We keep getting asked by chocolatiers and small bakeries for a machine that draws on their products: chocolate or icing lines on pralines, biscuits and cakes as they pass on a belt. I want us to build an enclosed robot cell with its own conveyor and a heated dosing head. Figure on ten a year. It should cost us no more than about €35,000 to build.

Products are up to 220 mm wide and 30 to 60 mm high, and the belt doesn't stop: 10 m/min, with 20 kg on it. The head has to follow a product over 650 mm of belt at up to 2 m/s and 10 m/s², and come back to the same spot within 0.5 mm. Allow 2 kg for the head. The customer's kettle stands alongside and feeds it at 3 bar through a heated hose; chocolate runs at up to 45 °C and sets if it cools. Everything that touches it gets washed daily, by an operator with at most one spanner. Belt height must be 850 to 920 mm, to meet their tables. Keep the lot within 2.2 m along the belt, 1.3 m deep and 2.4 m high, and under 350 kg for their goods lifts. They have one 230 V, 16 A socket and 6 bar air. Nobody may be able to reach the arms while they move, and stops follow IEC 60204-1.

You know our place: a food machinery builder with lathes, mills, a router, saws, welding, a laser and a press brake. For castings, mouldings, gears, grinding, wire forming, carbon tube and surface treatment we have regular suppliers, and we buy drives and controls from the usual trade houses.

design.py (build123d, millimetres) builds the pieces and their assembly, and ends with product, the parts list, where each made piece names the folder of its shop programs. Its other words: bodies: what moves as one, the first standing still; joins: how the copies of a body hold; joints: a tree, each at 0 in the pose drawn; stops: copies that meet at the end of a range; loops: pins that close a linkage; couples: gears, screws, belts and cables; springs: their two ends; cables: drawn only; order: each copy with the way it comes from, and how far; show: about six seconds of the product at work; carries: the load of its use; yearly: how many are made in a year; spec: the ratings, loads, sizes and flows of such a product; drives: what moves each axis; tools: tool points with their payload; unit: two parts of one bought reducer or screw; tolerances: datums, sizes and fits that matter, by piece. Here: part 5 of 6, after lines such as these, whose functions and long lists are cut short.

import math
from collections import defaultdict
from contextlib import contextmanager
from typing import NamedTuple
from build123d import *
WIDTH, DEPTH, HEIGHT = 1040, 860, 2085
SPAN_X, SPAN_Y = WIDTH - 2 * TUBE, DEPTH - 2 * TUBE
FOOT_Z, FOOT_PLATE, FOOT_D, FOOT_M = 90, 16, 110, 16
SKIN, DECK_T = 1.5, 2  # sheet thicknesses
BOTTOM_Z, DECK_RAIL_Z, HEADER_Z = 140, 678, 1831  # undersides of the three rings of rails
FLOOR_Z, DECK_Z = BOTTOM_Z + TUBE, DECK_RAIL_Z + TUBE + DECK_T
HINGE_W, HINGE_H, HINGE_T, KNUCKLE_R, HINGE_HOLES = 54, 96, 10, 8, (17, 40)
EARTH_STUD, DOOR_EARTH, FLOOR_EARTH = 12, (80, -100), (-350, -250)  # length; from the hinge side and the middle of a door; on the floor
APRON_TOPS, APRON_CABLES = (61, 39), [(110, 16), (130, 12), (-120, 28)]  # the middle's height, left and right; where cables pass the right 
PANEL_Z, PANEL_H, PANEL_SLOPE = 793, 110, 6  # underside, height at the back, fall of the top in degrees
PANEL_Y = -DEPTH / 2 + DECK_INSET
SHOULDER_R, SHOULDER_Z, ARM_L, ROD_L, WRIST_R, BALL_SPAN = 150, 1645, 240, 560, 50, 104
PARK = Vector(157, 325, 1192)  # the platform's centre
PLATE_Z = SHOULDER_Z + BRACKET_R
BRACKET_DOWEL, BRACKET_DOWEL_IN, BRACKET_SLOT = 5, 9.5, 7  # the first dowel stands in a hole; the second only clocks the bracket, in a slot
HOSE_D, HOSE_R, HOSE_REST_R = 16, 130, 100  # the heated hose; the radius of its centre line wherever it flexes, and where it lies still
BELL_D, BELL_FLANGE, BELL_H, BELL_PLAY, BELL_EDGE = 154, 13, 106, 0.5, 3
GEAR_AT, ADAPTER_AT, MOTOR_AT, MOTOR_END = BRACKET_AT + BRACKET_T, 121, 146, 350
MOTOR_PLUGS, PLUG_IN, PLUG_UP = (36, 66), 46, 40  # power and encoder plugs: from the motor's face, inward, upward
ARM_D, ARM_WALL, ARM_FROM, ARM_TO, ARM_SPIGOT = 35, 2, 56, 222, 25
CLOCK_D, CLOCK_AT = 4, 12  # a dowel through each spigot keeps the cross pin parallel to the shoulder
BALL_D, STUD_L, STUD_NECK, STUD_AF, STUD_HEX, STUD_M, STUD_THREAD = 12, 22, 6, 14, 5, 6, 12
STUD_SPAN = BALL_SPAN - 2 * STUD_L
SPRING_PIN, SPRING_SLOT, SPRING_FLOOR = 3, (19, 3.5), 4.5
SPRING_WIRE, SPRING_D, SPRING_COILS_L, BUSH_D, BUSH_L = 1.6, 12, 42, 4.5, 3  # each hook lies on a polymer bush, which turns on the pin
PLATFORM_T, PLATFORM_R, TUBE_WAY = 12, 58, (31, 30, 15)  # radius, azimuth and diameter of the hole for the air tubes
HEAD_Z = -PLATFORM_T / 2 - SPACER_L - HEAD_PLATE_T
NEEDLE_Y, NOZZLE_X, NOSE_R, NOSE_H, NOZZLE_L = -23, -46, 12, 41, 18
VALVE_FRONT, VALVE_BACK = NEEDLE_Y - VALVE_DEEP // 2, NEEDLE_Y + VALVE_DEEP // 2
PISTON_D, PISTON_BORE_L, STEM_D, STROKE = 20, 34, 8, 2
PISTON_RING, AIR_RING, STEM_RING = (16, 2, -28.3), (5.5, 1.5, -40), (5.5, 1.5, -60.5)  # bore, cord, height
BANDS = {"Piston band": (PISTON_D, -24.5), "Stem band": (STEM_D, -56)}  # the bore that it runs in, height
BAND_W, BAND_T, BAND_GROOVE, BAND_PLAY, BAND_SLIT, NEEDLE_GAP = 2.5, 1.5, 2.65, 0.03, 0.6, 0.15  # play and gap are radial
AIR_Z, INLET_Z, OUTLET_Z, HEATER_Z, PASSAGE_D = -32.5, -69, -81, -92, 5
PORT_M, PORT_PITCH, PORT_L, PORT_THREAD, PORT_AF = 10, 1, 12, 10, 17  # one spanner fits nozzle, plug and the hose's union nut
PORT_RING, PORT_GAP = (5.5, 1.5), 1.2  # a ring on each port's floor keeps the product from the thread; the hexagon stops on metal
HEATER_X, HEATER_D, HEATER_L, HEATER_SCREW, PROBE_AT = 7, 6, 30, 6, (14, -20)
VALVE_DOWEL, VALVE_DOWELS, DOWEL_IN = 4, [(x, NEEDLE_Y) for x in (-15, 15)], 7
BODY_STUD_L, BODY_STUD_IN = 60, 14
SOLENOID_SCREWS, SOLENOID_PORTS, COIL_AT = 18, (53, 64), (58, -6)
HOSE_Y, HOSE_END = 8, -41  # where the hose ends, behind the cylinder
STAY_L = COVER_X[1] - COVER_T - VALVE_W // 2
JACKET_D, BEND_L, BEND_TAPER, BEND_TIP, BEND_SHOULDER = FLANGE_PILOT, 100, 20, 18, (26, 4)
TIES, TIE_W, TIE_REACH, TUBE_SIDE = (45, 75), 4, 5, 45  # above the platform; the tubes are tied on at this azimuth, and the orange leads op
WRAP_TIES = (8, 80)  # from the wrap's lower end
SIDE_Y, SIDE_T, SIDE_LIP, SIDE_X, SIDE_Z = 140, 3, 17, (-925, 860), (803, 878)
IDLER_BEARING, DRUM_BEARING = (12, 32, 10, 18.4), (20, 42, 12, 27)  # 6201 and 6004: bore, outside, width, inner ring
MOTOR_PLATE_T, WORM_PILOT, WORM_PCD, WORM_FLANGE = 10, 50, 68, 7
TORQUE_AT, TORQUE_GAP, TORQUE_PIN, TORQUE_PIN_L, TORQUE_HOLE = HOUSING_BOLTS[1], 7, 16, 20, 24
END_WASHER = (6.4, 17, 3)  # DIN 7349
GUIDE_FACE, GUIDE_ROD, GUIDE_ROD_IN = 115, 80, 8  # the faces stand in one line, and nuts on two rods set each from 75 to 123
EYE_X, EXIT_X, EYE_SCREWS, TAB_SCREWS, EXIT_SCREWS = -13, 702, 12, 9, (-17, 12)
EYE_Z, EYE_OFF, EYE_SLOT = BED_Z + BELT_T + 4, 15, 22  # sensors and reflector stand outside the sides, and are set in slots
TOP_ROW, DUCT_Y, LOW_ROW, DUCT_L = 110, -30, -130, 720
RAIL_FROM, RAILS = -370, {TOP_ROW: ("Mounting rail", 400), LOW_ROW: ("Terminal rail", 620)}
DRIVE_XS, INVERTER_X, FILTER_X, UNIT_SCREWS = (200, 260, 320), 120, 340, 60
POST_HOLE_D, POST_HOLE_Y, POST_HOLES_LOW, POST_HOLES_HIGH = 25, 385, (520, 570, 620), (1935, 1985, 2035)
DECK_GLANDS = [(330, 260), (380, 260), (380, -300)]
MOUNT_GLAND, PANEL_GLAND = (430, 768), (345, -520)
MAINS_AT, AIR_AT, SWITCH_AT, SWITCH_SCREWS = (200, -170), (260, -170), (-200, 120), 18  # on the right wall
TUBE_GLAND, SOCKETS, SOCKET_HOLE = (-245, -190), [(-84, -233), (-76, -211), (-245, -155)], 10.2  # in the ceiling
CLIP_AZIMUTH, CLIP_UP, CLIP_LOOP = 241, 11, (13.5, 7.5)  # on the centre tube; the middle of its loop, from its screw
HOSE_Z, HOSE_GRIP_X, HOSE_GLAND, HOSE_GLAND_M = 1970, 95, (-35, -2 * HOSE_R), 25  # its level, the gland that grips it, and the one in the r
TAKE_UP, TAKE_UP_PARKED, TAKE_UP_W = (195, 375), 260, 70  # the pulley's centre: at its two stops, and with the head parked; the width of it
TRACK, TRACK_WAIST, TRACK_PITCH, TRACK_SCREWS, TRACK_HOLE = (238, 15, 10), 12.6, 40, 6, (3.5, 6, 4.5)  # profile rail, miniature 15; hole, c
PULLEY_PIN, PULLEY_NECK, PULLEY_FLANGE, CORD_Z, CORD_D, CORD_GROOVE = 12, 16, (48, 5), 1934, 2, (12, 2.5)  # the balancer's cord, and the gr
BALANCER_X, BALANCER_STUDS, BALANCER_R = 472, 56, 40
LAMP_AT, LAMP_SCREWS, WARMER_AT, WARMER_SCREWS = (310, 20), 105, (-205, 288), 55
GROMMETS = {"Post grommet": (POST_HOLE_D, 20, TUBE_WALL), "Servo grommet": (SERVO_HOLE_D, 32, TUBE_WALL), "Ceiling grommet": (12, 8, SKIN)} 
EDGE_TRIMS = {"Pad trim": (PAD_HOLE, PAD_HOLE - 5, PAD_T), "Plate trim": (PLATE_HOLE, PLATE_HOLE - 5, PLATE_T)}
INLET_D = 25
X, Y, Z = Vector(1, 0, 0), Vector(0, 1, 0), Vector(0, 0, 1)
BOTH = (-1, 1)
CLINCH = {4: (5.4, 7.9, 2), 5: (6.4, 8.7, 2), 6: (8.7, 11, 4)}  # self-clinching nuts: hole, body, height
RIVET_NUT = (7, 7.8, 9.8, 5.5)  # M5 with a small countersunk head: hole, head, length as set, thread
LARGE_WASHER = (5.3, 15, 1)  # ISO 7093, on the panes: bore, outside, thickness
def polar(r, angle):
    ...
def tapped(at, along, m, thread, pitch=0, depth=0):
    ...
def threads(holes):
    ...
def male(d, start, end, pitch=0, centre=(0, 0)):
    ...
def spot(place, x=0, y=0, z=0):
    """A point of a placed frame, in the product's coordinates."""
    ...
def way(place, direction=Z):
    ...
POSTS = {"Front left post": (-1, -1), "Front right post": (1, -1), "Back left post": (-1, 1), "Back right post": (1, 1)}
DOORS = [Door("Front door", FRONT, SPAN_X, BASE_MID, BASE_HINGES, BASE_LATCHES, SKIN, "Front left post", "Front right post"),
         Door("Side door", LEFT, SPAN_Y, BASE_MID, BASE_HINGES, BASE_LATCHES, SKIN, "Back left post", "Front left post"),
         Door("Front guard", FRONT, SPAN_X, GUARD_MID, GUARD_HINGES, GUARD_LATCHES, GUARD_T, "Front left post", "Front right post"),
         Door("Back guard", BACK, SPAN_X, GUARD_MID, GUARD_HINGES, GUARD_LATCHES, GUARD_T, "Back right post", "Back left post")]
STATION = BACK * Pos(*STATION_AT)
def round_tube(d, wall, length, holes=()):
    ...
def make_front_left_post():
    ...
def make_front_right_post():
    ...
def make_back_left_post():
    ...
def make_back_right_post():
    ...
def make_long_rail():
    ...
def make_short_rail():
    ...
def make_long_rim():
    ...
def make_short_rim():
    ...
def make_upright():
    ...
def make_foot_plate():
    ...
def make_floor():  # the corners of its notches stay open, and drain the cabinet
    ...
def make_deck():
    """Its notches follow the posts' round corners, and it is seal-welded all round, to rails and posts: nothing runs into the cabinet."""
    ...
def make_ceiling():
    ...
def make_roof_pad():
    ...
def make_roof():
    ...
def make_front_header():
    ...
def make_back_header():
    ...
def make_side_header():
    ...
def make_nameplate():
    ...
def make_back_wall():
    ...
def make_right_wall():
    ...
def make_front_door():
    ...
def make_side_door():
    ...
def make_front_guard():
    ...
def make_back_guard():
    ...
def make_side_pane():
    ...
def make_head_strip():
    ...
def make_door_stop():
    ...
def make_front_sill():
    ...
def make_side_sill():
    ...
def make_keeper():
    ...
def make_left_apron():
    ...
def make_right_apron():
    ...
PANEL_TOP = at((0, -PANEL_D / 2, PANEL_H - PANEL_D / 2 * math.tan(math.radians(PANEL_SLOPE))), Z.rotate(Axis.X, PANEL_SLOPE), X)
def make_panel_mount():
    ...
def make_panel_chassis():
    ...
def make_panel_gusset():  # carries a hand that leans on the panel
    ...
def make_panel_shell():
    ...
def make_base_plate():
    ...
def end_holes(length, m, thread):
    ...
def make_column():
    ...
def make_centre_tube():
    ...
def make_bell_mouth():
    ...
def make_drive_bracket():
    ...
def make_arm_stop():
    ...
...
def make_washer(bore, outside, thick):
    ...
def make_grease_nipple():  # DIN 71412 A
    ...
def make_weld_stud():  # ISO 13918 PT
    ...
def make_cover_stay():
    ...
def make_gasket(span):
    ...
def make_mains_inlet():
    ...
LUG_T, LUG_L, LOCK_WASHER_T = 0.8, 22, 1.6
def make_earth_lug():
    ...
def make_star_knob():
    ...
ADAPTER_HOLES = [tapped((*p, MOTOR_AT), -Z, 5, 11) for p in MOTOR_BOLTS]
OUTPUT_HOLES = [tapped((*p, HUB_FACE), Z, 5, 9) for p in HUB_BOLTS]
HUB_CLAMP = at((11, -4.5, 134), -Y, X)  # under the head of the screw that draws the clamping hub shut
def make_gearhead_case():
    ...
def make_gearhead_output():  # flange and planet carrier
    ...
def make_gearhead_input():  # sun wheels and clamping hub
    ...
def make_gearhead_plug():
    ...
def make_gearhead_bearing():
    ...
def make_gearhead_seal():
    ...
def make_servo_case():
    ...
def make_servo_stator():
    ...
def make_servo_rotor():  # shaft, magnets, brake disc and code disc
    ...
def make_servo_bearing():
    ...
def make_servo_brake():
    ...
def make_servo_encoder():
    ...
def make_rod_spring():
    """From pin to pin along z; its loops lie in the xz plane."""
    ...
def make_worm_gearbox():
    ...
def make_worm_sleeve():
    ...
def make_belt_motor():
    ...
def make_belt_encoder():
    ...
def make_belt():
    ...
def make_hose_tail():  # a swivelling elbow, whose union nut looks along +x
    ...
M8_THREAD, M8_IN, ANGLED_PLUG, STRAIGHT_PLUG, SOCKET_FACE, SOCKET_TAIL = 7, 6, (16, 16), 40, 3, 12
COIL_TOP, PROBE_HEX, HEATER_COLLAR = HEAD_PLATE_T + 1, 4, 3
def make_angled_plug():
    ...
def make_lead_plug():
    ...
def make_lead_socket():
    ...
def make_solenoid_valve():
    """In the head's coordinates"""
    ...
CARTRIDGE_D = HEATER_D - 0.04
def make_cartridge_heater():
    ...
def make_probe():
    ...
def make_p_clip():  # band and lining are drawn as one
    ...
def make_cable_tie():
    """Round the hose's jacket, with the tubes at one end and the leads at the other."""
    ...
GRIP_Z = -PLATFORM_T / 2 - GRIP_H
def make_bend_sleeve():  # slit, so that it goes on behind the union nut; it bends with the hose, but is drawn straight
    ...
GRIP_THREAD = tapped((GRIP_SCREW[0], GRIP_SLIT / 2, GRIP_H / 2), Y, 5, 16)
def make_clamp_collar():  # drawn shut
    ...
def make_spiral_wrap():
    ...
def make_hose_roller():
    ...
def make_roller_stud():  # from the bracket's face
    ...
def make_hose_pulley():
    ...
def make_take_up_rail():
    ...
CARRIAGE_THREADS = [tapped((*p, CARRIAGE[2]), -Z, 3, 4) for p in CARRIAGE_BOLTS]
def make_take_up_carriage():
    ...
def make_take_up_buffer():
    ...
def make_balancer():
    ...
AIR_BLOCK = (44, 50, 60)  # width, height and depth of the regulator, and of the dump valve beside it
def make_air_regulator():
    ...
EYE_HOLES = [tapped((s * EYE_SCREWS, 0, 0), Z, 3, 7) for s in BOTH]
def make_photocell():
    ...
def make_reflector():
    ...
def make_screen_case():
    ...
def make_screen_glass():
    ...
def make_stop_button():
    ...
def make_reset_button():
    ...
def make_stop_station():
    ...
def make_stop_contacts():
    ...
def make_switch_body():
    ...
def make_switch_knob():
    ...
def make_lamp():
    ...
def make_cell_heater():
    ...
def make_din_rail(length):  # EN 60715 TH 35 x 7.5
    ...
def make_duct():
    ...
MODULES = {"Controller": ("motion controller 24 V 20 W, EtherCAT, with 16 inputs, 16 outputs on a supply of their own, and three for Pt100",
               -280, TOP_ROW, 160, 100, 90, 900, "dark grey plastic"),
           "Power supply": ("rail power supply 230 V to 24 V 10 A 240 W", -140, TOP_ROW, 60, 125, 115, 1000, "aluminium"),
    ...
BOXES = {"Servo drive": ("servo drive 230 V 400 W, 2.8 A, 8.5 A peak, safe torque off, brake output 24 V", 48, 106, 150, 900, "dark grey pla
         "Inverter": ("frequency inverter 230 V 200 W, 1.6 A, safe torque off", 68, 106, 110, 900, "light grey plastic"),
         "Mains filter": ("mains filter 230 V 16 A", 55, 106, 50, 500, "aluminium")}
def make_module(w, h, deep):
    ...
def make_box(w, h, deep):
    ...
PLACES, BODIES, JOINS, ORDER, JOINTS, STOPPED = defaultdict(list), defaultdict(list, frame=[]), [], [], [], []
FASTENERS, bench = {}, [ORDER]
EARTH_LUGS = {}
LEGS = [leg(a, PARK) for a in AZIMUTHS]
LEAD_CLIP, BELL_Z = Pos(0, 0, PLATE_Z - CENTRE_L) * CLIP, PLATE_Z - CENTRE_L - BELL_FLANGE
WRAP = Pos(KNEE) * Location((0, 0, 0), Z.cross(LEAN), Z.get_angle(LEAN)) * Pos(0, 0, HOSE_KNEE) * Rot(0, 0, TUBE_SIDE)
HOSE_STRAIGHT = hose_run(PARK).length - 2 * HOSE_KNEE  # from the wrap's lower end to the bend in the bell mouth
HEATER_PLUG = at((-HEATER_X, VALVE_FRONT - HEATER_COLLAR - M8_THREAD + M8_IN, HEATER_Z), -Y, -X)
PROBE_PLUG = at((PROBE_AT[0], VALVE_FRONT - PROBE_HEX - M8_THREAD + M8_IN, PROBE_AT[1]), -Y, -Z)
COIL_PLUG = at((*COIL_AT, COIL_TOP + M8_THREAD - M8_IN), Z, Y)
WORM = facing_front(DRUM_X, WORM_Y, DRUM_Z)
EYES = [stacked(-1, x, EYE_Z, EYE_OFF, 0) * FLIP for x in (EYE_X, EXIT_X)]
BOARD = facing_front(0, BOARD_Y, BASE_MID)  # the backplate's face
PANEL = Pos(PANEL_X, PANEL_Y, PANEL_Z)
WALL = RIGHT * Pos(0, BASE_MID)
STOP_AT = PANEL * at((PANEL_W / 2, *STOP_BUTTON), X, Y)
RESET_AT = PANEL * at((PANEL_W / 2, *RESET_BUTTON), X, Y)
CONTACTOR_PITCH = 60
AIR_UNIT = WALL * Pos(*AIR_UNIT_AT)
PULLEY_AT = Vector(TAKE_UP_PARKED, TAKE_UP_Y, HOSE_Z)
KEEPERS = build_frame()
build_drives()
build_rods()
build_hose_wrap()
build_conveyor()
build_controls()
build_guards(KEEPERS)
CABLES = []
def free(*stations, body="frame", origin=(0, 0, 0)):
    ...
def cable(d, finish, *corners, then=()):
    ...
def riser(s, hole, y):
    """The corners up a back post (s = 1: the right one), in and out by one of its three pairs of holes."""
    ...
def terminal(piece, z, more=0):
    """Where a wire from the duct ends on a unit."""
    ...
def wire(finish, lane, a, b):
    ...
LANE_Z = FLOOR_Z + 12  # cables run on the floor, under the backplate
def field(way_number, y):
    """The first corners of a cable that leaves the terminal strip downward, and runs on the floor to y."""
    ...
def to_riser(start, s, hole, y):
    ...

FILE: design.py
def lay_cables():
    black, grey, blue, orange, green = "black rubber", "grey plastic", "#6f9fe0 plastic", "#c8431c plastic", "#3f8a1c plastic"
    earth = "green and yellow plastic"
    for k, (l, x) in enumerate(zip(LEGS, DRIVE_XS)):
        for d, finish, y, socket, plug in ((8, black, -5, 30, MOTOR_PLUGS[0]), (7, green, 5, -30, MOTOR_PLUGS[1])):
            start, up = spot(BOARD, x, TOP_ROW + socket, BOXES["Servo drive"][3] + 8), riser(1, (k + 2) % 3, y)
            end, front, lane = spot(l.drive, -PLUG_IN, -PLUG_UP, MOTOR_AT + plug), start.Y - 90 + 12 * k, SPAN_X / 2 - 6 - 12 * k
            out = Vector(end.X, end.Y).normalized()
            drop = (out * 34 + Z.cross(out) * y).rotate(Axis.Z, -22)  # beside the hose rollers
            cable(d, finish, start, (x, front, start.Z), (lane, front, start.Z), (lane, 100, start.Z), (up[0][0], POST_HOLE_Y - 70, up[0][2]), *up,
                drop + Z * up[-1][2], drop + Z * (HEADER_Z + 10),
                then=free((drop + out * 22 + Z * (HEADER_Z - 38), out - Z * 0.5), (end - out * 28 + Z * 36, out - Z * 0.55), (end, -Z)))
    centre = BELL_Z + BELL_H  # the bell mouth's throat

    def to_head(off, turn, top, *stations):
        """Down the spiral wrap from top, and down the bend sleeve: off from the hose's axis, and turned from the side of the tubes."""
        x, y = polar(off, TUBE_SIDE + turn)
        return [*free(*[(spot(WRAP, *polar(off, turn), z), -way(WRAP)) for z in (top, 0)], body="hose"),
            *free(((x, y, BEND_L), -Z), ((x, y, TIES[0] - 3), -Z), *stations, body="platform", origin=PARK)]

    def plugged(plug):
        """The last station of a lead, in its angled plug."""
        return spot(plug, ANGLED_PLUG[0], 0, ANGLED_PLUG[1]) + Z * HEAD_Z, -way(plug, X)

    # The product hose is heated and insulated from the roof to the valve's union nut: 24 V 40 W, with a Pt100; bore 6. It is the kind sold for robots,
    # for a radius of 8 diameters in steady flexing and of 5 at rest. The balancer pulls the pulley with 30 N, which is 15 N in the hose.
    gx, gy = HOSE_GLAND
    CABLES.append({"d": HOSE_D, "finish": "#9a9a96 plastic", "through": [
        *free(((gx, gy, HEIGHT + 27), -Z), ((gx, gy, HOSE_Z + HOSE_REST_R), -Z), ((gx + HOSE_REST_R, gy, HOSE_Z), X), ((HOSE_GRIP_X + GLAND_THREAD, gy, HOSE_Z), X)),
        *free(*[(polar(HOSE_R, a), polar(1, a + 90)) for a in range(-90, 91, 45)], body="take-up", origin=PULLEY_AT),
        *free(*[((HOSE_R + x, 0, BOW_Z + z), (-z, 0, x)) for x, z in (polar(HOSE_R, a) for a in range(90, 181, 45))], ((0, 0, centre), -Z)),
        *to_head(0, 0, HOSE_STRAIGHT, ((0, 0, GRIP_Z), -Z), ((0, HOSE_Y, HEAD_Z - 5), -Z), ((0, HOSE_Y, HEAD_Z + HOSE_END), -Z))]})
    CABLES.append({"d": CORD_D, "finish": "stainless steel 304", "through": [  # it ends in a swaged eye, in the axle's groove
        *free(((BALANCER_X - BALANCER_R, TAKE_UP_Y, CORD_Z), -X)), *free(((TAKE_UP_PARKED + CORD_GROOVE[0] / 2, TAKE_UP_Y, CORD_Z), -X), body="take-up")]})
    cable(5, grey, *to_riser(field(3, 216), -1, 1, 5), (gx - 60, gy, POST_HOLES_HIGH[1]), (gx - 60, gy, HEIGHT - 45), (gx - HOSE_D / 4, gy, HEIGHT - 45))
    for k, (p, y) in enumerate(zip(SOCKETS, (-5, 1, 6))):
        cable(4, grey, *to_riser(field(k, 192 + 8 * k), -1, 0, y), (*p, POST_HOLES_HIGH[0]), (*p, HEADER_Z - SKIN + SOCKET_TAIL))
    # The head's three leads unplug at both ends. Those of heater and probe pass behind arm 1 to the clip on the centre tube. From 300 above
    # the platform they are tied to the hose, so that their bight is only 450 long: it reaches the whole working circle, and hangs high up between the arms.
    hanging, loop = HEADER_Z - SKIN - SOCKET_FACE - STRAIGHT_PLUG, spot(LEAD_CLIP, CLIP_LOOP[0], 0, CLIP_LOOP[1])
    for s, p, plug, stations in ((-1, SOCKETS[0], HEATER_PLUG, [((-38, -22, 14), (-1, -0.6, -0.1)), ((-57, -33, -8), (-0.3, -0.2, -1)),
                                     ((-128, -54, -85), -Z), ((-70, -61, -158), (1, 0, -0.35))]),
                                 (1, SOCKETS[1], PROBE_PLUG, [((-12, -36, 20), (-0.5, -1, -0.4)), ((-34, -76, -14), (-0.5, -0.2, -1)), ((-58, -68, -74), -Z),
                                     ((-10, -63, -127), X)])):
        held = loop + way(LEAD_CLIP, X) * (2.5 * s)
        CABLES.append({"d": 5, "finish": orange, "through": [
            *free(((*p, hanging), -Z), ((*p, PLATE_Z + 5), -Z), ((-52 + 3 * s, -140, SHOULDER_Z + 22), (0.35, 1, -0.05)), (held + Z * 12, -Z), (held - Z * 12, -Z),
                (held + Vector(8, 25, -155), (0.4, 1, -0.6))),
            *to_head(JACKET_D / 2 + 2.5, 180 + 12 * s, WRAP_TIES[1] + TIE_W, *stations, plugged(plug))]})
    heater, cut_out = (Vector(s * HEATER_X, VALVE_FRONT, HEAD_Z + HEATER_Z) for s in BOTH)
    for lead in (Z * s for s in BOTH):  # out to the cut-out, and back
        CABLES.append({"d": 1.5, "finish": orange, "through": free((heater + lead + Vector(4, -2, 0), (1, -2, 0)), (cut_out + lead + Vector(-5, -6, 0), X),
            (cut_out + lead, Y), body="platform", origin=PARK)})

    def overhead(x, y, k):
        """From under the ceiling to the platform's hole. The loops under the ceiling pay out with the hose, to which they are tied further down."""
        off, turn = JACKET_D / 2 + 2, -20 * k
        beside, through = polar(off, TUBE_SIDE + turn), Vector(*TUBE_HOLE) + Vector(*polar(3, 120 * k + 150))
        return [*free(((x + 70, y, HEADER_Z - 62 + 4 * k), X), ((x + 160, TUBE_GLAND[1] + 22 + 5 * k, HEADER_Z - 16), (1, 0.2, 0)),
            ((-4 + 4 * k, -105, HEADER_Z - 30), (1, 2, -0.3)), ((beside[0] + 3, beside[1] - 22, HEADER_Z - 66), (0, 0.8, -1)),
            ((*beside, centre), -Z)), *to_head(off, turn, HOSE_STRAIGHT, (through + Z * PLATFORM_T / 2, -Z), (through - Z * PLATFORM_T / 2, -Z))]

    CABLES.append({"d": 3.5, "finish": "light grey plastic", "through": [*free(((*SOCKETS[2], hanging), -Z)), *overhead(*SOCKETS[2], -1),
        *free(((46, 36, -32), (1, 0.3, -0.6)), plugged(COIL_PLUG), body="platform", origin=PARK)]})
    air, dump = spot(WALL, *AIR_AT), spot(AIR_UNIT, AIR_BLOCK[0] / 2, -AIR_BLOCK[1] / 2, 48)
    for k, port in enumerate(SOLENOID_PORTS):  # air to the valve, and its exhaust back to the silencer, outside the base
        s, (gx, gy) = 2 * k - 1, TUBE_GLAND
        start = [dump + Y * 3 * s, (dump.X, air.Y + 3 * s, air.Z - 2), (400, air.Y + 3 * s, air.Z - 2)]
        cable(4, blue, *to_riser(start, -1, 1, 3 * s - 3), (gx + 3 * s, gy, POST_HOLES_HIGH[1]), (gx + 3 * s, gy, HEADER_Z - 14), then=[
            *overhead(gx, gy, k), *free(((48 + 6 * k, 0, -28), (1, -0.8, -0.6)), ((port + 2, -19, -50), (0, -0.5, -1)),
                ((port, NEEDLE_Y, HEAD_Z + 5), -Z), ((port, NEEDLE_Y, HEAD_Z + AIR_Z + 12), -Z), body="platform", origin=PARK)])
    cable(4, grey, *field(16, air.Y), (400, air.Y, LANE_Z), (440, air.Y, air.Z + 3), (dump.X - 10, air.Y, air.Z + 3), dump - X * 10)  # dump valve and pressure switch
    start, (x, y, z) = field(15, 240), STATION.position
    cable(5, grey, *to_riser(start, -1, 2, 0)[:-2], (-SPAN_X / 2 - 52, POST_HOLE_Y, z - 90), (x, y - 26, z - 40), (x, y - 26, z), (x, y, z))
    for k, p in enumerate((LAMP_AT, WARMER_AT)):
        cable(6, grey, *to_riser(field(4 + k, 224 + 8 * k), -1, 2, 10 * k - 5), (*p, POST_HOLES_HIGH[2] + 20), (*p, HEADER_Z - SKIN))
    for k, door in enumerate(DOORS[2:]):  # the switches in the upper hinges
        end, s = spot(door.hinge_places()[1], -HINGE_HOLES[0]), 2 * k - 1
        y, z, lane = s * POST_HOLE_Y, POST_HOLES_LOW[0] + 11 * k, s * (SPAN_X / 2 - 25 - 20 * k)
        start = field(6 + k, 120 - 8 * k)
        cable(4, grey, *start, (lane, start[-1][1], start[-1][2]), (lane, y, start[-1][2]) if s < 0 else (lane, start[-1][1], z), *([(lane, y, z)]),
            (end.X + s * 2, y, z), (end.X, s * (POST_HOLE_Y + 22), z + 90), (end.X, s * (POST_HOLE_Y + 22), end.Z), end)
    below, under, (motor_gland, sensor_gland, panel_gland) = DECK_RAIL_Z - 13, DECK_Z + 42, DECK_GLANDS
    inverter, box = spot(BOARD, INVERTER_X, TOP_ROW + 30, BOXES["Inverter"][3] + 8), spot(WORM, -165, 30, -128)
    cable(7, black, inverter, inverter - Y * 40, (inverter.X, inverter.Y - 40, below), (inverter.X, 140, below), (motor_gland[0], 140, below), (*motor_gland, below),
        (*motor_gland, under + 14), (478, 200, DECK_Z + 16), (478, 110, DECK_Z + 16), (600, 110, DECK_Z + 16), (690, box.Y, box.Z), box)
    for k, (x, y) in enumerate(((-3, -2), (3, -2), (0, 3))):
        start, (gx, gy) = field(8 + k, 96 - 8 * k), sensor_gland
        up = [*start, (gx + x, start[-1][1], start[-1][2]), (gx + x, start[-1][1], below - 8), (gx + x, gy + y, below - 8), (gx + x, gy + y, under + 5 * k)]
        if k == 0:
            end = spot(WORM, -272, 30, -61)
            cable(4, green, *up, (492, 215, DECK_Z + 12), (492, 130, DECK_Z + 12), (580, 130, DECK_Z + 12), (625, end.Y, end.Z), end)
        else:
            end, x_ = spot(EYES[k - 1], 16, 0, 6), (EYE_X, EXIT_X)[k - 1] + 48
            low, clear = SIDE_Z[0] - 10, -SIDE_Y - SIDE_LIP - 8
            lane = low if k == 1 else DECK_Z + APRON_CABLES[2][1]  # the second one goes out through the right apron
            cable(3.5, grey, *up, (350, 170, low), (350, -60 * k, lane), (x_, -60 * k, lane), (x_, clear, low), (x_, end.Y, end.Z), end)
    (gx, gy), (mx, mz) = panel_gland, MOUNT_GLAND
    for k, (y, end) in enumerate(((-3, spot(PANEL * PANEL_TOP, 60, 0, -32)), (3, spot(STOP_AT, 0, 0, -47)))):  # screen and stop button
        start, (px, py) = field(11 + k, -200 - 8 * k), PANEL_GLAND
        cable(5, black, *start, (gx + y, start[-1][1], start[-1][2]), (gx + y, gy, start[-1][2]), (gx + y, gy, under + 6), (mx + y, gy - 45, under + 6),
            (mx + y, PANEL_Y + 36, mz), (mx + y, PANEL_Y - 28, mz),
              then=free(((mx - 25, -490 + y, DECK_Z + 3), (-1, -0.6, -0.3)), ((px + 22, py + y, DECK_Z - 5), (-1, -0.2, 0)), ((px, py + y, PANEL_Z - 27), Z),
                  ((px, py + y, PANEL_Z + 14), Z), (end, X if k else Z)))
    CABLES.append({"d": 3.5, "finish": black, "through": free((spot(STOP_AT, 0, -10, -47), -X), (spot(STOP_AT, -30, -10, -65), -Y), (spot(RESET_AT, 0, 0, -30), X))})
    mains, switch = spot(WALL, *MAINS_AT), spot(WALL, *SWITCH_AT, -36)
    cable(10, black, mains - X * (SKIN + GLAND_THREAD - 2), mains - X * 50, (mains.X - 50, switch.Y, mains.Z), (mains.X - 50, switch.Y, switch.Z - 24))
    cable(6, black, *field(13, -160), (switch.X - 62, -160, LANE_Z), (switch.X - 62, -160, switch.Z - 90), (switch.X - 62, switch.Y, switch.Z), switch - X * 24)
    (feed, onward, to_frame), (feed_out, _, frame_out) = ([spot(lug, LUG_L + more, 0, 3) for lug in EARTH_LUGS["Backplate"]] for more in (-8, 10))
    *straps, on_floor = (spot(lug, LUG_L - 8, 0, 3) for lug in EARTH_LUGS["Floor"])
    low = on_floor.Z
    cable(3.5, earth, to_frame, frame_out, (frame_out.X, frame_out.Y, low), (frame_out.X, -180, low), (on_floor.X, -180, low), on_floor)
    # Each door's strap has a bight on the floor, which pays out as the door opens to 180 degrees
    bights = ([((-175, -300, low + 5), Y)],
              [((-445, 130, low + 30), (0.3, -1, -0.2)), ((-285, 20, low), -Y), ((-445, -90, low + 20), -Y), ((-430, -190, low + 25), -Y)])
    for door, end, s, bight in zip(DOORS, straps, (1, -1), bights):
        start, inward, along = spot(EARTH_LUGS[door.name][0], LUG_L - 8, 0, 3), -way(door.side), way(door.side, X)
        CABLES.append({"d": 3.5, "finish": earth, "through": [*free((start, -Z), (start - Z * 12, -Z), body=door.name.lower()), *free(
            (start + inward * 45 + along * 40 - Z * 55, along + inward * 0.5 - Z * 0.4), *bight, (end + X * s * 20, X * -s), (end, X * -s))]})
    start = mains + Vector(2 - SKIN - GLAND_THREAD, 0, -8)
    cable(3.5, earth, start, (feed_out.X, start.Y, start.Z), (feed_out.X, 100, LANE_Z), (feed_out.X, feed_out.Y, LANE_Z), feed_out, feed)
    last = field(17, 0)
    cable(3.5, earth, onward, (onward.X, onward.Y, last[0].Z - 40), last[0] - Z * 40, last[0])
    two = CONTACTOR_PITCH
    for finish, lane, z, a, b in (
            (black, -8, 14, ("Terminals", 0), ("Breakers", 0)), (black, 0, 19, ("Breakers", 0), ("Mains filter", 0)),
            (black, -8, 24, ("Mains filter", 0), ("Contactor", 0)),
            (black, -8, 29, ("Contactor", 0), ("Contactor", two)), (black, 8, 34, ("Breakers", 20), ("Power supply", -20)),
            (black, 0, 39, ("Contactor", two), ("Inverter", 0)),
            *[(black, 5 * k - 4, 44 + 4 * k, ("Contactor", two), ("Servo drive", x - DRIVE_XS[0])) for k, x in enumerate(DRIVE_XS)],
            (blue, 8, 14, ("Power supply", 0), ("Controller", 0)), (blue, 8, 19, ("Power supply", 20), ("Safety relay", 0)),
            (blue, 8, 24, ("Power supply", 0), ("Terminals", 20)),
            (blue, 8, 29, ("Safety relay", 0), ("Contactor", 0)), (blue, 0, 34, ("Safety relay", 0), ("Contactor", two)),
            (blue, 0, 14, ("Safety relay", 0), ("Terminals", 40)), (blue, 14, 29, ("Safety relay", -20), ("Terminals", 60)),  # its inputs; the dump valve
            (blue, 14, 44, ("Safety relay", -20), ("Controller", -40)), (grey, 14, 49, ("Safety relay", -20), ("Controller", -60)),  # the outputs' supply; the call to stop
            (black, -14, 29, ("Breakers", -20), ("Heater relay", 0)), (black, -14, 24, ("Heater relay", 0), ("Terminals", -40)),
            (blue, -8, 44, ("Power supply", 0), ("Heater relay", 0)),
            *[(blue, -14, z, (source, 20), (unit, x)) for z, source in ((44, "Safety relay"), (49, "Power supply"))
              for unit, x in (("Inverter", 20), *[("Servo drive", x - DRIVE_XS[0] + 20) for x in DRIVE_XS])],  # safe torque off; 24 V for the brakes and the logic
            (blue, 14, 39, ("Controller", 20), ("Heater relay", 0)),
            (blue, -14, 19, ("Heater relay", 0), ("Terminals", -20)), (grey, 14, 24, ("Controller", 40), ("Terminals", -40)),
            (green, 14, 48, ("Controller", 60), ("Inverter", -20)), (green, 14, 14, ("Inverter", 20), ("Servo drive", 0)),
            *[(green, 14, 19 + 5 * k, ("Servo drive", x - DRIVE_XS[0]), ("Servo drive", x + 60 - DRIVE_XS[0])) for k, x in enumerate(DRIVE_XS[:2])]):
        wire(finish, lane, terminal(a[0], z, a[1]), terminal(b[0], z, b[1]))


lay_cables()


def copies(piece, shape):
    return [place * shape for place in PLACES[piece]]


if __name__ == "__main__":
    assembly = Compound(children=[
        *copies("Front left post", make_front_left_post()),  # Front left post
        *copies("Long rail", make_long_rail()),  # Long rail
        *copies("Short rail", make_short_rail()),  # Short rail
        *copies("Front right post", make_front_right_post()),  # Front right post
        *copies("Back left post", make_back_left_post()),  # Back left post
        *copies("Back right post", make_back_right_post()),  # Back right post
        *copies("Foot plate", make_foot_plate()),  # Foot plate
        *copies("Floor", make_floor()),  # Floor
        *copies("Upright", make_upright()),  # Upright
        *copies("Deck", make_deck()),  # Deck
        *copies("Roof pad", make_roof_pad()),  # Roof pad
        *copies("Slide plate", make_slide_plate()),  # Slide plate
        *copies("Ceiling", make_ceiling()),  # Ceiling
        *copies("Front header", make_front_header()),  # Front header
        *copies("Long rim", make_long_rim()),  # Long rim
        *copies("Back header", make_back_header()),  # Back header
        *copies("Side header", make_side_header()),  # Side header
        *copies("Short rim", make_short_rim()),  # Short rim
        *copies("Back wall", make_back_wall()),  # Back wall
        *copies("Right wall", make_right_wall()),  # Right wall
        *copies("Panel mount", make_panel_mount()),  # Panel mount
        *copies("Left apron", make_left_apron()),  # Left apron
        *copies("Right apron", make_right_apron()),  # Right apron
        *copies("Door stop", make_door_stop()),  # Door stop
        *copies("Front sill", make_front_sill()),  # Front sill
        *copies("Side sill", make_side_sill()),  # Side sill
        *copies("Keeper", make_keeper()),  # Keeper
        *copies("Head strip", make_head_strip()),  # Head strip
        *copies("Nameplate", make_nameplate()),  # Nameplate
        *copies("Base plate", make_base_plate()),  # Base plate
        *copies("Column", make_column()),  # Column
        *copies("Centre tube", make_centre_tube()),  # Centre tube
        *copies("Bell mouth", make_bell_mouth()),  # Bell mouth
        *copies("Drive bracket", make_drive_bracket()),  # Drive bracket
        *copies("Arm hub", make_arm_hub()),  # Arm hub
        *copies("Arm tube", make_arm_tube()),  # Arm tube
        *copies("Elbow", make_elbow()),  # Elbow
        *copies("Cross pin", make_cross_pin()),  # Cross pin
        *copies("Ball stud", make_ball_stud()),  # Ball stud
        *copies("Stop sleeve", make_stop_sleeve()),  # Stop sleeve
        *copies("Arm stop", make_arm_stop()),  # Arm stop
        *copies("Rod tube", make_rod_tube()),  # Rod tube
        *copies("Cup", make_cup()),  # Cup
        *copies("Liner", make_liner()),  # Liner
        *copies("Platform", make_platform()),  # Platform
        *copies("Cylinder", make_cylinder()),  # Cylinder
        *copies("Valve body", make_valve_body()),  # Valve body
        *copies("Seat", make_seat()),  # Seat
        *copies("Port plug", make_port_plug()),  # Port plug
        *copies("Nozzle", make_nozzle()),  # Nozzle
        *copies("Needle", make_needle()),  # Needle
        *copies("Valve spring", make_valve_spring()),  # Valve spring
        *copies("Head plate", make_head_plate()),  # Head plate
        *copies("Spacer", make_spacer()),  # Spacer
        *copies("Valve cover", make_valve_cover()),  # Valve cover
        *copies("Hand nut", make_hand_nut()),  # Hand nut
        *copies("Conveyor leg", make_conveyor_leg()),  # Conveyor leg
        *copies("Slider bed", make_slider_bed()),  # Slider bed
        *copies("Front side", make_front_side()),  # Front side
        *copies("Jack lug", make_jack_lug()),  # Jack lug
        *copies("Back side", make_back_side()),  # Back side
        *copies("Drum cheek", make_drum_cheek()),  # Drum cheek
        *copies("Nip guard", make_nip_guard()),  # Nip guard
        *copies("Drum shell", make_drum_shell()),  # Drum shell
        *copies("Drum end", make_drum_end()),  # Drum end
        *copies("Drum stub", make_drum_stub()),  # Drum stub
        *copies("Drive stub", make_drive_stub()),  # Drive stub
        *copies("Bearing housing", make_bearing_housing()),  # Bearing housing
        *copies("Motor plate", make_motor_plate()),  # Motor plate
        *copies("Torque pin", make_torque_pin()),  # Torque pin
        *copies("Idler", make_idler()),  # Idler
        *copies("Idler axle", make_idler_axle()),  # Idler axle
        *copies("Axle ring", make_axle_ring()),  # Axle ring
        *copies("Tension arm", make_tension_arm()),  # Tension arm
        *copies("Jack heel", make_jack_heel()),  # Jack heel
        *copies("Guide bracket", make_guide_bracket()),  # Guide bracket
        *copies("Guide", make_guide()),  # Guide
        *copies("Scraper", make_scraper()),  # Scraper
        *copies("Eye bracket", make_eye_bracket()),  # Eye bracket
        *copies("Exit bracket", make_exit_bracket()),  # Exit bracket
        *copies("Reflector bracket", make_reflector_bracket()),  # Reflector bracket
        *copies("Backplate", make_backplate()),  # Backplate
        *copies("Panel chassis", make_panel_chassis()),  # Panel chassis
        *copies("Panel gusset", make_panel_gusset()),  # Panel gusset
        *copies("Panel shell", make_panel_shell()),  # Panel shell
        *copies("Side pane", make_side_pane()),  # Side pane
        *copies("Front door", make_front_door()),  # Front door
        *copies("Side door", make_side_door()),  # Side door
        *copies("Front guard", make_front_guard()),  # Front guard
        *copies("Back guard", make_back_guard()),  # Back guard
        *copies("Roller bracket", make_roller_bracket()),  # Roller bracket
        *copies("Pulley axle", make_pulley_axle()),  # Pulley axle
        *copies("Roof", make_roof()),  # Roof
        *copies("Rivet nut", make_rivet_nut()),  # Rivet nut
        *copies("Front gasket", make_gasket(SPAN_X)),  # Front gasket
        *copies("Side gasket", make_gasket(SPAN_Y)),  # Side gasket
        *copies("Weld stud", make_weld_stud()),  # Weld stud
        *copies("Earth lug", make_earth_lug()),  # Earth lug
        *copies("Lock washer", round_tube(11, 2.3, LOCK_WASHER_T)),  # Lock washer
        *copies("Nut M6", make_nut(6)),  # Nut M6
        *copies("Foot base", make_foot_base()),  # Foot base
        *copies("Foot stud", make_foot_stud()),  # Foot stud
        *copies("Nut M16", make_nut(16)),  # Nut M16
        *copies("Pad trim", make_grommet(*EDGE_TRIMS["Pad trim"])),  # Pad trim
        *copies("Post grommet", make_grommet(*GROMMETS["Post grommet"])),  # Post grommet
        *copies("Servo grommet", make_grommet(*GROMMETS["Servo grommet"])),  # Servo grommet
        *copies("Ceiling grommet", make_grommet(*GROMMETS["Ceiling grommet"])),  # Ceiling grommet
        *copies("Clinch stud", turned([(0, 0), (2, 0), (2, 9.5), (1.5, 10), (0, 10)])),  # Clinch stud
        *copies("Nut M4", make_nut(4)),  # Nut M4
        *copies("Plate trim", make_grommet(*EDGE_TRIMS["Plate trim"])),  # Plate trim
        *copies("P-clip", make_p_clip()),  # P-clip
        *copies("Dowel 5x20", make_dowel(BRACKET_DOWEL, 20)),  # Dowel 5x20
        *copies("Gearhead case", make_gearhead_case()),  # Gearhead case
        *copies("Gearhead output", make_gearhead_output()),  # Gearhead output
        *copies("Gearhead input", make_gearhead_input()),  # Gearhead input
        *copies("Gearhead seal", make_gearhead_seal()),  # Gearhead seal
        *copies("Gearhead bearing", make_gearhead_bearing()),  # Gearhead bearing
        *copies("Dowel 5x16", make_dowel(5, 16)),  # Dowel 5x16
        *copies("Dowel 4x35", make_dowel(CLOCK_D, ARM_D)),  # Dowel 4x35
        *copies("Servo case", make_servo_case()),  # Servo case
        *copies("Servo stator", make_servo_stator()),  # Servo stator
        *copies("Servo brake", make_servo_brake()),  # Servo brake
        *copies("Servo encoder", make_servo_encoder()),  # Servo encoder
        *copies("Servo rotor", make_servo_rotor()),  # Servo rotor
        *copies("Servo bearing", make_servo_bearing()),  # Servo bearing
        *copies("Gearhead plug", make_gearhead_plug()),  # Gearhead plug
        *copies("Rod spring", make_rod_spring()),  # Rod spring
        *copies("Spring bush", make_washer(SPRING_PIN + 0.04, BUSH_D, BUSH_L)),  # Spring bush
        *copies("Dowel 3x12", make_dowel(3, 12)),  # Dowel 3x12
        *copies("Dowel 4x12", make_dowel(VALVE_DOWEL, 12)),  # Dowel 4x12
        *copies("Stud M5x60", make_threaded_rod(5, BODY_STUD_L)),  # Stud M5x60
        *copies("Set screw M4x5", make_set_screw(4, 5)),  # Set screw M4x5
        *copies("Port seal", make_o_ring(PORT_RING)),  # Port seal
        *copies("Hose tail", make_hose_tail()),  # Hose tail
        *copies("Cover stay", make_cover_stay()),  # Cover stay
        *copies("Piston seal", make_o_ring(PISTON_RING)),  # Piston seal
        *copies("Stem seal", make_o_ring(STEM_RING)),  # Stem seal
        *copies("Piston band", make_band(PISTON_D)),  # Piston band
        *copies("Stem band", make_band(STEM_D)),  # Stem band
        *copies("Cartridge heater", make_cartridge_heater()),  # Cartridge heater
        *copies("Thermal cut-out", make_dowel(CARTRIDGE_D, HEATER_L)),  # Thermal cut-out
        *copies("Probe", make_probe()),  # Probe
        *copies("Solenoid valve", make_solenoid_valve()),  # Solenoid valve
        *copies("Angled plug", make_angled_plug()),  # Angled plug
        *copies("Bend sleeve", make_bend_sleeve()),  # Bend sleeve
        *copies("Clamp collar", make_clamp_collar()),  # Clamp collar
        *copies("Spiral wrap", make_spiral_wrap()),  # Spiral wrap
        *copies("Cable tie", make_cable_tie()),  # Cable tie
        *copies("Gland", make_gland(20, 13)),  # Gland
        *copies("Gland nut", hex_ring(26, 20, 6)),  # Gland nut
        *copies("Hose gland", make_gland(HOSE_GLAND_M, HOSE_D + 1)),  # Hose gland
        *copies("Hose gland nut", hex_ring(32, HOSE_GLAND_M, 6)),  # Hose gland nut
        *copies("Clinch nut M5", make_clinch_nut(5)),  # Clinch nut M5
        *copies("Clinch nut M6", make_clinch_nut(6)),  # Clinch nut M6
        *copies("Flange bolt M6x16", make_screw("Flange bolt", 6, 16)),  # Flange bolt M6x16
        *copies("Drum bearing inner", make_inner_ring(DRUM_BEARING)),  # Drum bearing inner
        *copies("Drum bearing outer", make_outer_ring(DRUM_BEARING)),  # Drum bearing outer
        *copies("Grease nipple", make_grease_nipple()),  # Grease nipple
        *copies("Idler bearing inner", make_inner_ring(IDLER_BEARING)),  # Idler bearing inner
        *copies("Idler bearing outer", make_outer_ring(IDLER_BEARING)),  # Idler bearing outer
        *copies("Flange bolt M6x20", make_screw("Flange bolt", 6, 20)),  # Flange bolt M6x20
        *copies("Flange bolt M6x12", make_screw("Flange bolt", 6, 12)),  # Flange bolt M6x12
        *copies("Belt", make_belt()),  # Belt
        *copies("Guide rod", make_threaded_rod(6, GUIDE_ROD)),  # Guide rod

        *copies("Eye spacer", make_washer(6.4, 12, EYE_OFF)),  # Eye spacer
        *copies("Photocell", make_photocell()),  # Photocell
        *copies("Star knob", make_star_knob()),  # Star knob
        *copies("Reflector", make_reflector()),  # Reflector
        *copies("Key", make_key()),  # Key
        *copies("Worm gearbox", make_worm_gearbox()),  # Worm gearbox
        *copies("Belt motor", make_belt_motor()),  # Belt motor
        *copies("Belt encoder", make_belt_encoder()),  # Belt encoder
        *copies("Worm sleeve", make_worm_sleeve()),  # Worm sleeve
        *copies("Torque bush", make_grommet(TORQUE_HOLE, TORQUE_PIN - 0.3, MOTOR_PLATE_T)),  # Torque bush
        *copies("End washer", make_washer(*END_WASHER)),  # End washer
        *copies("Mounting rail", make_din_rail(RAILS[TOP_ROW][1])),  # Mounting rail
        *copies("Terminal rail", make_din_rail(RAILS[LOW_ROW][1])),  # Terminal rail
        *copies("Duct", make_duct()),  # Duct
        *copies("Servo drive", make_box(*BOXES["Servo drive"][1:4])),  # Servo drive
        *copies("Inverter", make_box(*BOXES["Inverter"][1:4])),  # Inverter
        *copies("Mains filter", make_box(*BOXES["Mains filter"][1:4])),  # Mains filter
        *copies("Air regulator", make_air_regulator()),  # Air regulator
        *copies("Earth stud", make_screw("Hexagon bolt", 6, 16)),  # Earth stud
        *copies("Terminals", make_module(*MODULES["Terminals"][3:6])),  # Terminals
        *copies("Safety relay", make_module(*MODULES["Safety relay"][3:6])),  # Safety relay
        *copies("Heater relay", make_module(*MODULES["Heater relay"][3:6])),  # Heater relay
        *copies("Power supply", make_module(*MODULES["Power supply"][3:6])),  # Power supply
        *copies("Contactor", make_module(*MODULES["Contactor"][3:6])),  # Contactor
        *copies("Controller", make_module(*MODULES["Controller"][3:6])),  # Controller
        *copies("Breakers", make_module(*MODULES["Breakers"][3:6])),  # Breakers
        *copies("Main switch", make_switch_body()),  # Main switch
        *copies("Main switch knob", make_switch_knob()),  # Main switch knob
        *copies("Mains inlet", make_mains_inlet()),  # Mains inlet
        *copies("Mains inlet nut", hex_ring(32, INLET_D, 6)),  # Mains inlet nut
        *copies("Lead socket", make_lead_socket()),  # Lead socket
        *copies("Lead socket nut", hex_ring(12, 10, 2.5)),  # Lead socket nut
        *copies("Lead plug", make_lead_plug()),  # Lead plug
        *copies("Roller stud", make_roller_stud()),  # Roller stud
        *copies("Hose roller", make_hose_roller()),  # Hose roller
        *copies("Take-up rail", make_take_up_rail()),  # Take-up rail
        *copies("Take-up carriage", make_take_up_carriage()),  # Take-up carriage
        *copies("Take-up buffer", make_take_up_buffer()),  # Take-up buffer
        *copies("Hose pulley", make_hose_pulley()),  # Hose pulley
        *copies("Balancer", make_balancer()),  # Balancer
        *copies("Stop station", make_stop_station()),  # Stop station
        *copies("Station button", make_stop_button()),  # Station button
        *copies("Lamp", make_lamp()),  # Lamp
        *copies("Cell heater", make_cell_heater()),  # Cell heater
        *copies("Clinch nut M4", make_clinch_nut(4)),  # Clinch nut M4
        *copies("Screen case", make_screen_case()),  # Screen case
        *copies("Screen glass", make_screen_glass()),  # Screen glass
        *copies("Stop button", make_stop_button()),  # Stop button
        *copies("Stop button nut", round_tube(29, 3.5, 6)),  # Stop button nut
        *copies("Reset button", make_reset_button()),  # Reset button
        *copies("Reset button nut", round_tube(29, 3.5, 6)),  # Reset button nut
        *copies("Stop contacts", make_stop_contacts()),  # Stop contacts
        *copies("Large washer M5", make_washer(*LARGE_WASHER)),  # Large washer M5
        *copies("Hinge door leaf", hinge_leaf(1)),  # Hinge door leaf
        *copies("Hinge post leaf", hinge_leaf(-1)),  # Hinge post leaf
        *copies("Lock housing", make_latch_housing()),  # Lock housing
        *copies("Lock spindle", latch_spindle(wing=False)),  # Lock spindle
        *copies("Lock nut", hex_ring(27, 22, 5)),  # Lock nut
        *copies("Lock tongue", make_latch_tongue()),  # Lock tongue
        *copies("Switch hinge door leaf", hinge_leaf(1)),  # Switch hinge door leaf
        *copies("Switch hinge post leaf", hinge_leaf(-1)),  # Switch hinge post leaf
        *copies("Latch housing", make_latch_housing()),  # Latch housing
        *copies("Latch spindle", latch_spindle(wing=True)),  # Latch spindle
        *copies("Latch nut", hex_ring(27, 22, 5)),  # Latch nut
        *copies("Latch tongue", make_latch_tongue()),  # Latch tongue
        *copies("Countersunk screw M12x35", make_screw("Countersunk screw", 12, 35)),  # Countersunk screw M12x35
        *copies("Cap screw M4x20", make_screw("Cap screw", 4, 20)),  # Cap screw M4x20
        *copies("Cap screw M8x25", make_screw("Cap screw", 8, 25)),  # Cap screw M8x25
        *copies("Cap screw M4x16", make_screw("Cap screw", 4, 16)),  # Cap screw M4x16
        *copies("Cap screw M5x20", make_screw("Cap screw", 5, 20)),  # Cap screw M5x20
        *copies("Flange bolt M8x40", make_screw("Flange bolt", 8, 40)),  # Flange bolt M8x40
        *copies("Cap screw M5x25", make_screw("Cap screw", 5, 25)),  # Cap screw M5x25
        *copies("Cap screw M4x12", make_screw("Cap screw", 4, 12)),  # Cap screw M4x12
        *copies("Cap screw M5x16", make_screw("Cap screw", 5, 16)),  # Cap screw M5x16
        *copies("Cap screw M12x30", make_screw("Cap screw", 12, 30)),  # Cap screw M12x30
        *copies("Cap screw M4x6", make_screw("Cap screw", 4, 6)),  # Cap screw M4x6
        *copies("Cap screw M3x12", make_screw("Cap screw", 3, 12)),  # Cap screw M3x12
        *copies("Cap screw M3x8", make_screw("Cap screw", 3, 8)),  # Cap screw M3x8
        *copies("Button screw M4x6", make_screw("Button screw", 4, 6)),  # Button screw M4x6
        *copies("Button screw M6x25", make_screw("Button screw", 6, 25)),  # Button screw M6x25
        *copies("Hexagon bolt M6x12", make_screw("Hexagon bolt", 6, 12)),  # Hexagon bolt M6x12
        *copies("Button screw M5x8", make_screw("Button screw", 5, 8)),  # Button screw M5x8
        *copies("Hexagon bolt M8x25", make_screw("Hexagon bolt", 8, 25)),  # Hexagon bolt M8x25
        *copies("Hexagon bolt M8x45", make_screw("Hexagon bolt", 8, 45)),  # Hexagon bolt M8x45
        *copies("Countersunk screw M6x20", make_screw("Countersunk screw", 6, 20)),  # Countersunk screw M6x20
        *copies("Hexagon bolt M6x60", make_screw("Hexagon bolt", 6, 60)),  # Hexagon bolt M6x60
        *copies("Button screw M3x10", make_screw("Button screw", 3, 10)),  # Button screw M3x10
        *copies("Button screw M6x30", make_screw("Button screw", 6, 30)),  # Button screw M6x30
        *copies("Button screw M5x10", make_screw("Button screw", 5, 10)),  # Button screw M5x10
        *copies("Hexagon bolt M6x16", make_screw("Hexagon bolt", 6, 16)),  # Hexagon bolt M6x16
        *copies("Button screw M4x16", make_screw("Button screw", 4, 16)),  # Button screw M4x16
        *copies("Button screw M4x20", make_screw("Button screw", 4, 20)),  # Button screw M4x20
        *copies("Cap screw M5x8", make_screw("Cap screw", 5, 8)),  # Cap screw M5x8
        *copies("Button screw M4x5", make_screw("Button screw", 4, 5)),  # Button screw M4x5
        *copies("Button screw M5x16", make_screw("Button screw", 5, 16)),  # Button screw M5x16
        *copies("Button screw M5x12", make_screw("Button screw", 5, 12)),  # Button screw M5x12
    ])

# ---------------------------------------------------------------- the product
STEEL, ALUMINIUM, ACETAL = "stainless steel 304", "aluminium 6061-T6", "acetal (POM)"
MADE = {
    (STEEL, STEEL): [*POSTS, "Long rail", "Short rail", "Long rim", "Short rim", "Foot plate", "Floor", "Deck", "Ceiling", "Roof pad", "Roof", "Front header",
        "Back header", "Side header",
                     "Back wall", "Right wall", "Front door", "Side door", "Head strip", "Door stop", "Front sill", "Side sill", "Keeper", "Panel mount", "Left apron", "Right apron",
                     "Panel chassis", "Panel gusset", "Panel shell", "Column", "Cross pin", "Rod tube",
                     "Stop sleeve", "Valve spring", "Valve cover", "Hand nut", "Front side", "Back side", "Slider bed", "Conveyor leg", "Tension arm", "Jack lug", "Jack heel",
                     "Idler", "Idler axle", "Axle ring", "Drum shell", "Drum end", "Drum stub", "Drive stub", "Upright",
                     "Drum cheek", "Motor plate", "Torque pin", "Guide bracket", "Eye bracket", "Exit bracket", "Reflector bracket",
                     "Roller bracket", "Slide plate", "Pulley axle"],
    (STEEL, "black paint"): ["Nameplate"],
    ("stainless steel 316", "stainless steel 316"): ["Valve body", "Needle", "Nozzle", "Port plug"],
    ("stainless steel 420", "stainless steel 420"): ["Ball stud"],
    (ALUMINIUM, "aluminium"): ["Base plate", "Centre tube", "Drive bracket", "Arm hub", "Arm tube", "Elbow", "Cup", "Platform", "Spacer", "Head plate", "Cylinder"],
    (ALUMINIUM, "black anodised"): ["Bearing housing"],
    (ACETAL, "black plastic"): ["Liner", "Bell mouth", "Scraper", "Nip guard"],
    (ACETAL, "white plastic"): ["Seat"],
    ("TPU", "black plastic"): ["Arm stop"],
    (ACETAL, "dark grey plastic"): ["Guide"],
    ("PC", "clear"): ["Front guard", "Back guard", "Side pane"],
    ("galvanised steel DX51D", "zinc steel"): ["Backplate"]}
PORT_MALE = male(PORT_M, PORT_RELIEF[1], PORT_SCREW, PORT_PITCH)
THREADS = {"Ball stud": male(STUD_M, STUD_L + STUD_RELIEF[1], STUD_L + STUD_THREAD), "Cross pin": threads(end_holes(STUD_SPAN, STUD_M, STUD_THREAD + 2)),
           "Platform": threads(PLATFORM_STUD_HOLES), "Nozzle": PORT_MALE, "Port plug": PORT_MALE, "Valve body": threads(PORTS + BODY_HOLES)}


def bought(name, material, finish, grams=None, screwed=()):
    return {"bought": name, "material": material, "finish": finish, **({"grams": grams} if grams else {}), **({"threads": list(screwed)} if screwed else {})}


def female(d, length, pitch):
    return [{"male": False, "d": d, "pitch": pitch, "from": [0, 0, 0], "to": [0, 0, length]}]


GEARHEAD = "planetary gearbox 31:1, two stages, flange output, 64 pilot, 40 N m, 64 N m peak, 3 arcmin, IP65, with clamping hub"
SERVO = "AC servo motor 230 V 400 W, 1.27 N m, 3000 rpm, 60 flange, with 24 V brake and absolute encoder, IP65"
GEARMOTOR = "worm gear motor 230 V 90 W, 30:1, 47 rpm, 12 N m, hollow shaft 14, with encoder"
FOOT, GLAND, TOUCH = "levelling foot M16 x 130, base 110, 1000 kg", "cable gland M20 x 1.5, nylon, with multi-hole seal, IP68", "touch panel 10 inch, 24 V 12 W, IP65"
BUTTON_UNIT, SWITCH_UNIT = "mushroom emergency stop button, 22 mm hole, latching, two NC contacts 24 V 3 A", "main switch 230 V 25 A, two poles, lockable"
RESET_UNIT = "flush push button, 22 mm hole, one NO contact 24 V 3 A"
INLET = "mains inlet plug 230 V 16 A, two poles and earth, panel thread M25 x 1.5, IP67"
HOSE_GLAND_UNIT, ROLLER = "cable gland M25 x 1.5, nylon, IP68", "grooved guide roller 32 x 22 for hose 16, with ball bearings, on a stainless stud M6"
SLIDE_UNIT = f"profile rail and carriage miniature 15, long, {TRACK[0]} long, 6.37 kN, stainless"
SOCKET = "circular connector M8 A, 4 pins, panel socket, front mount, 30 V, 3 A"
STATION_UNIT = "emergency stop station, slim box 40 x 90, latching mushroom button, two NC contacts 24 V 3 A, IP65"
HINGES = {"Hinge": "polymer hinge 54 x 96, 180 degrees", "Switch hinge": "polymer hinge 54 x 96, 180 degrees, with safety switch 2 NC 24 V"}
LATCHES = {"Latch": "quarter-turn latch 22 mm, wing handle, adjustable grip, with friction ring",
    "Lock": "quarter-turn lock 22 mm, square key, adjustable grip, with friction ring"}
BOUGHT = {
    **{piece: bought(standard, STEEL, STEEL) for piece, standard in {
        **FASTENERS, "Nut M4": "ISO4032 M4", "Nut M6": "ISO4032 M6", "Nut M16": "ISO4032 M16", "Set screw M4x5": "ISO4026 M4x5",
        "Stud M5x60": "ROD M5x60", "Guide rod": "ROD M6x80", "Large washer M5": "large washer 5.3 x 15 x 1, stainless", "Earth stud": "ISO4017 M6x16",
        "Lock washer": "serrated lock washer 6.4 x 11 x 1.6", "End washer": "heavy washer 6.4 x 17 x 3, DIN 7349", "Eye spacer": "spacer sleeve 6.4 x 12 x 15, stainless",
        **{f"Dowel {size}": f"ISO2338 {size}" for size in ("5x20", "5x16", "4x35", "4x12", "3x12")}, "Key": "stainless feather key 5 x 5 x 25, round ends"}.items()},
    # Clinch nuts and studs are the hardened kind that is sold for stainless sheet up to HRB 90.
    **{piece: bought(standard, "stainless steel 420", STEEL) for piece, standard in {
        "Clinch stud": "STUD M4x10", **{f"Clinch nut M{m}": f"CLINCH M{m}" for m in CLINCH}}.items()},
    **{f"{roller} bearing {ring}": bought(f"BEARING {size}", "stainless steel 420", STEEL) for roller, size in (("Drum", 6004), ("Idler", 6201))
        for ring in ("inner", "outer")},  # sealed, hardened stainless
    **{f"Flange bolt M{m}x{length}": bought(f"stainless flange bolt M{m}, {length} long, DIN 6921", STEEL, STEEL, screwed=male(m, 0, -length))
        for m, length in ((6, 12), (6, 16), (6, 20), (8, 40))},
    "Rivet nut": bought("stainless rivet nut M5, small countersunk head, for walls to 3", STEEL, STEEL,
        screwed=threads([tapped((0, 0, -RIVET_NUT[2]), Z, 5, RIVET_NUT[3])])),
    "Weld stud": bought("stainless weld stud M6, 12 long, ISO 13918", STEEL, STEEL, screwed=male(6, 2, EARTH_STUD)),
    "Cover stay": bought("stainless hexagon spacer M4, 70 long, male-female", STEEL, STEEL, screwed=male(4, 0, -6) + threads([tapped((0, 0, STAY_L), -Z, 4, 8)])),
    "Grease nipple": bought("stainless grease nipple M6, straight, DIN 71412 A", STEEL, STEEL, screwed=male(6, 0, -5.5)),
    **{f"{door} gasket": bought("self-adhesive EPDM foam tape 10 x 6, closed cells, laid as a frame", "foam", "black rubber") for door in ("Front", "Side")},
    **{piece: bought(f"adhesive-lined polyamide edge trim, laid round a hole of {hole}", "PA6", "black plastic") for piece, (hole, *_) in EDGE_TRIMS.items()},
    "Piston seal": bought("ORING 16x2", "rubber FKM", "black rubber"),
    **{piece: bought("ORING 5.5x1.5", "rubber FKM", "black rubber") for piece in ("Stem seal", "Port seal")},
    **{piece: {**bought(f"slit PTFE guide band {BAND_W} x {BAND_T} for a bore of {bore}, food grade", "PTFE", "white plastic"), "flexible": True}
        for piece, (bore, _) in BANDS.items()},
    "Foot base": bought(FOOT, "PA6-GF30", "black plastic"), "Foot stud": bought(FOOT, STEEL, STEEL, screwed=male(FOOT_M, 40, FOOT_Z + 40)),
    "Gearhead case": bought(GEARHEAD, "steel", STEEL, 850, threads(ADAPTER_HOLES)), "Gearhead output": bought(GEARHEAD, "steel", STEEL, 550, threads(OUTPUT_HOLES)),
    "Gearhead input": bought(GEARHEAD, "steel", "steel", 120, threads([tapped(spot(HUB_CLAMP, 0, 0, -5), Y, 4, 9)])),
    "Gearhead plug": bought("sealing plug 8 mm", "rubber NBR", "black rubber"), "Gearhead bearing": bought(GEARHEAD, "steel", "steel", 80),
    "Gearhead seal": bought(GEARHEAD, "rubber FKM", "black rubber"),
    "Servo case": bought(SERVO, "aluminium", "black paint", 620), "Servo stator": bought(SERVO, "steel", "copper", 650),
    "Servo rotor": bought(SERVO, "steel", "steel", 520),
    "Servo bearing": bought(SERVO, "steel", "steel", 45), "Servo brake": bought(SERVO, "steel", "blackened steel", 330),
    "Servo encoder": bought(SERVO, "PBT-GF30", "green plastic", 40),
    "Rod spring": bought("extension spring 1.6 x 12, long loops, free length 80, 2 N/mm, 7 N initial tension, stainless", STEEL, STEEL),
    "Spring bush": bought("dry-running polymer plain bush 3 x 4.5 x 3, food grade", ACETAL, "white plastic"),
    "Hose tail": bought("stainless swivel elbow M10x1, face seal, with union nut for a heated hose of bore 6", "stainless steel 316", STEEL, screwed=PORT_MALE),
    "Solenoid valve": bought("pneumatic solenoid valve 3/2, 24 V 2 W, on a sealed flange, with 4 mm push-in ports and M8 connector", "aluminium", "black plastic", 55,
        male(8, COIL_TOP, COIL_TOP + M8_THREAD, 1, COIL_AT)),
    "Cartridge heater": bought("cartridge heater 6 x 30, 24 V 50 W, with built-in Pt100 and M8 connector", STEEL, STEEL, 8,
        male(8, -HEATER_COLLAR, -HEATER_COLLAR - M8_THREAD, 1)),
    "Thermal cut-out": bought("thermal fuse cartridge 6 x 30, 72 C, 5 A", STEEL, STEEL, 4),
    "Probe": bought("screw-in temperature sensor Pt100, M5, with M8 connector", STEEL, STEEL, screwed=male(5, 0, -7) + male(8, PROBE_HEX, PROBE_HEX + M8_THREAD, 1)),
    "Angled plug": bought("circular cable plug M8 A, 4 sockets, angled, moulded on, 30 V, 3 A", "PA6", "#c8431c plastic", 6, female(8, M8_IN + 0.5, 1)),
    "Lead plug": bought("circular cable plug M8 A, 4 pins, straight, moulded on, 30 V, 3 A", "PA6", "black plastic", 6, male(8, 0, -M8_IN, 1)),
    "Lead socket": bought(SOCKET, "brass", "nickel", 6, male(10, 0, -SOCKET_TAIL, 0.75) + threads([tapped((0, 0, SOCKET_FACE), -Z, 8, M8_THREAD, 1)])),
    "Lead socket nut": bought(SOCKET, "brass", "nickel", 1, female(10, 2.5, 0.75)),
    "P-clip": bought("P-clip 10 mm, band 12 wide, rubber-lined stainless steel, M5", STEEL, STEEL, 6),
    "Bend sleeve": bought("slit polyurethane bend sleeve for hose 16, shank 20, food grade", "TPU", "#9a9a96 plastic"),
    "Clamp collar": bought("one-piece clamp collar 20 x 40 x 15, for M5", "aluminium", "aluminium", screwed=threads([GRIP_THREAD._replace(thread=10)])),
    "Spiral wrap": {**bought("spiral hose guard 20 x 1.5, for hose 16, food grade", "HDPE", "grey plastic"), "flexible": True},
    "Cable tie": bought("cable tie 4 mm, metal detectable", "PA6", "black plastic"),
    "Roller stud": bought(ROLLER, STEEL, STEEL, screwed=male(6, 0, -EARTH_STUD)), "Hose roller": bought(ROLLER, ACETAL, "white plastic"),
    "Hose pulley": bought(f"hose guide pulley {2 * HOSE_R} for hose 16, with two ball bearings, bore {PULLEY_PIN}", ACETAL, "white plastic"),
    "Take-up rail": bought(SLIDE_UNIT, "stainless steel 420", STEEL), "Take-up carriage": bought(SLIDE_UNIT, "stainless steel 420", STEEL, 92, threads(CARRIAGE_THREADS)),
    "Take-up buffer": bought("screw-on rubber buffer 20 x 16, with a tapped steel core M6", "rubber NBR", "black rubber",
        screwed=threads([tapped((0, 0, 1.5), Z, 6, EARTH_STUD - 0.5)])),
    "Balancer": bought("spring balancer 20 to 40 N, 1.6 m of stainless cord, with foot", "PA6-GF30", "grey plastic", 500),
    "Torque bush": bought("rubber bush 16 x 24 x 10, with collar", "rubber NBR", "black rubber"),
    "Belt": bought("polyurethane conveyor belt 260 x 2, food grade, with pin joint", "TPU", "#1748d8 plastic"),
    "Worm gearbox": bought(GEARMOTOR, "aluminium", "dark grey paint", 1100), "Worm sleeve": bought(GEARMOTOR, "steel", "steel", 270),
    "Belt motor": bought(GEARMOTOR, "aluminium", "#2f5f94 paint", 3200), "Belt encoder": bought(GEARMOTOR, "aluminium", "black plastic", 180),
    "Photocell": bought("laser photoelectric sensor 24 V, spot 2 mm, class 1, PNP, IP67, taught to a reflector or to the product itself", "PBT-GF30", "black plastic", 15,
        threads(EYE_HOLES)), "Reflector": bought("self-adhesive reflector 32 x 16", "acrylic", "dark grey plastic"),
    "Star knob": bought("star knob 32, M6x30 stud, DIN 6336", "PA6-GF30", "black plastic", 20, male(6, 0, -30)),
    "Gland": bought(GLAND, "PA6", "black plastic", screwed=male(20, 0, -GLAND_THREAD, 1.5)),
    "Gland nut": bought(GLAND, "PA6", "black plastic", screwed=female(20, 6, 1.5)),
    "Hose gland": bought(HOSE_GLAND_UNIT, "PA6", "black plastic", screwed=male(HOSE_GLAND_M, 0, -GLAND_THREAD, 1.5)),
    "Hose gland nut": bought(HOSE_GLAND_UNIT, "PA6", "black plastic", screwed=female(HOSE_GLAND_M, 6, 1.5)),
    **{piece: bought(f"push-in rubber grommet, hole {hole}, bore {bore}", "rubber EPDM", "black rubber") for piece, (hole, bore, _) in GROMMETS.items()},
    "Mains inlet": bought(INLET, "PA6 V0", "black plastic", 45, male(INLET_D, 0, -GLAND_THREAD, 1.5)),
    "Mains inlet nut": bought(INLET, "PA6 V0", "black plastic", None, female(INLET_D, 6, 1.5)),
    "Earth lug": bought("crimp ring terminal for M6 and 2.5 mm2, tinned", "copper", "tin"),
    **{piece: bought(f"DIN rail 35 x 7.5, {length} long", "steel", "zinc steel") for piece, length in RAILS.values()},
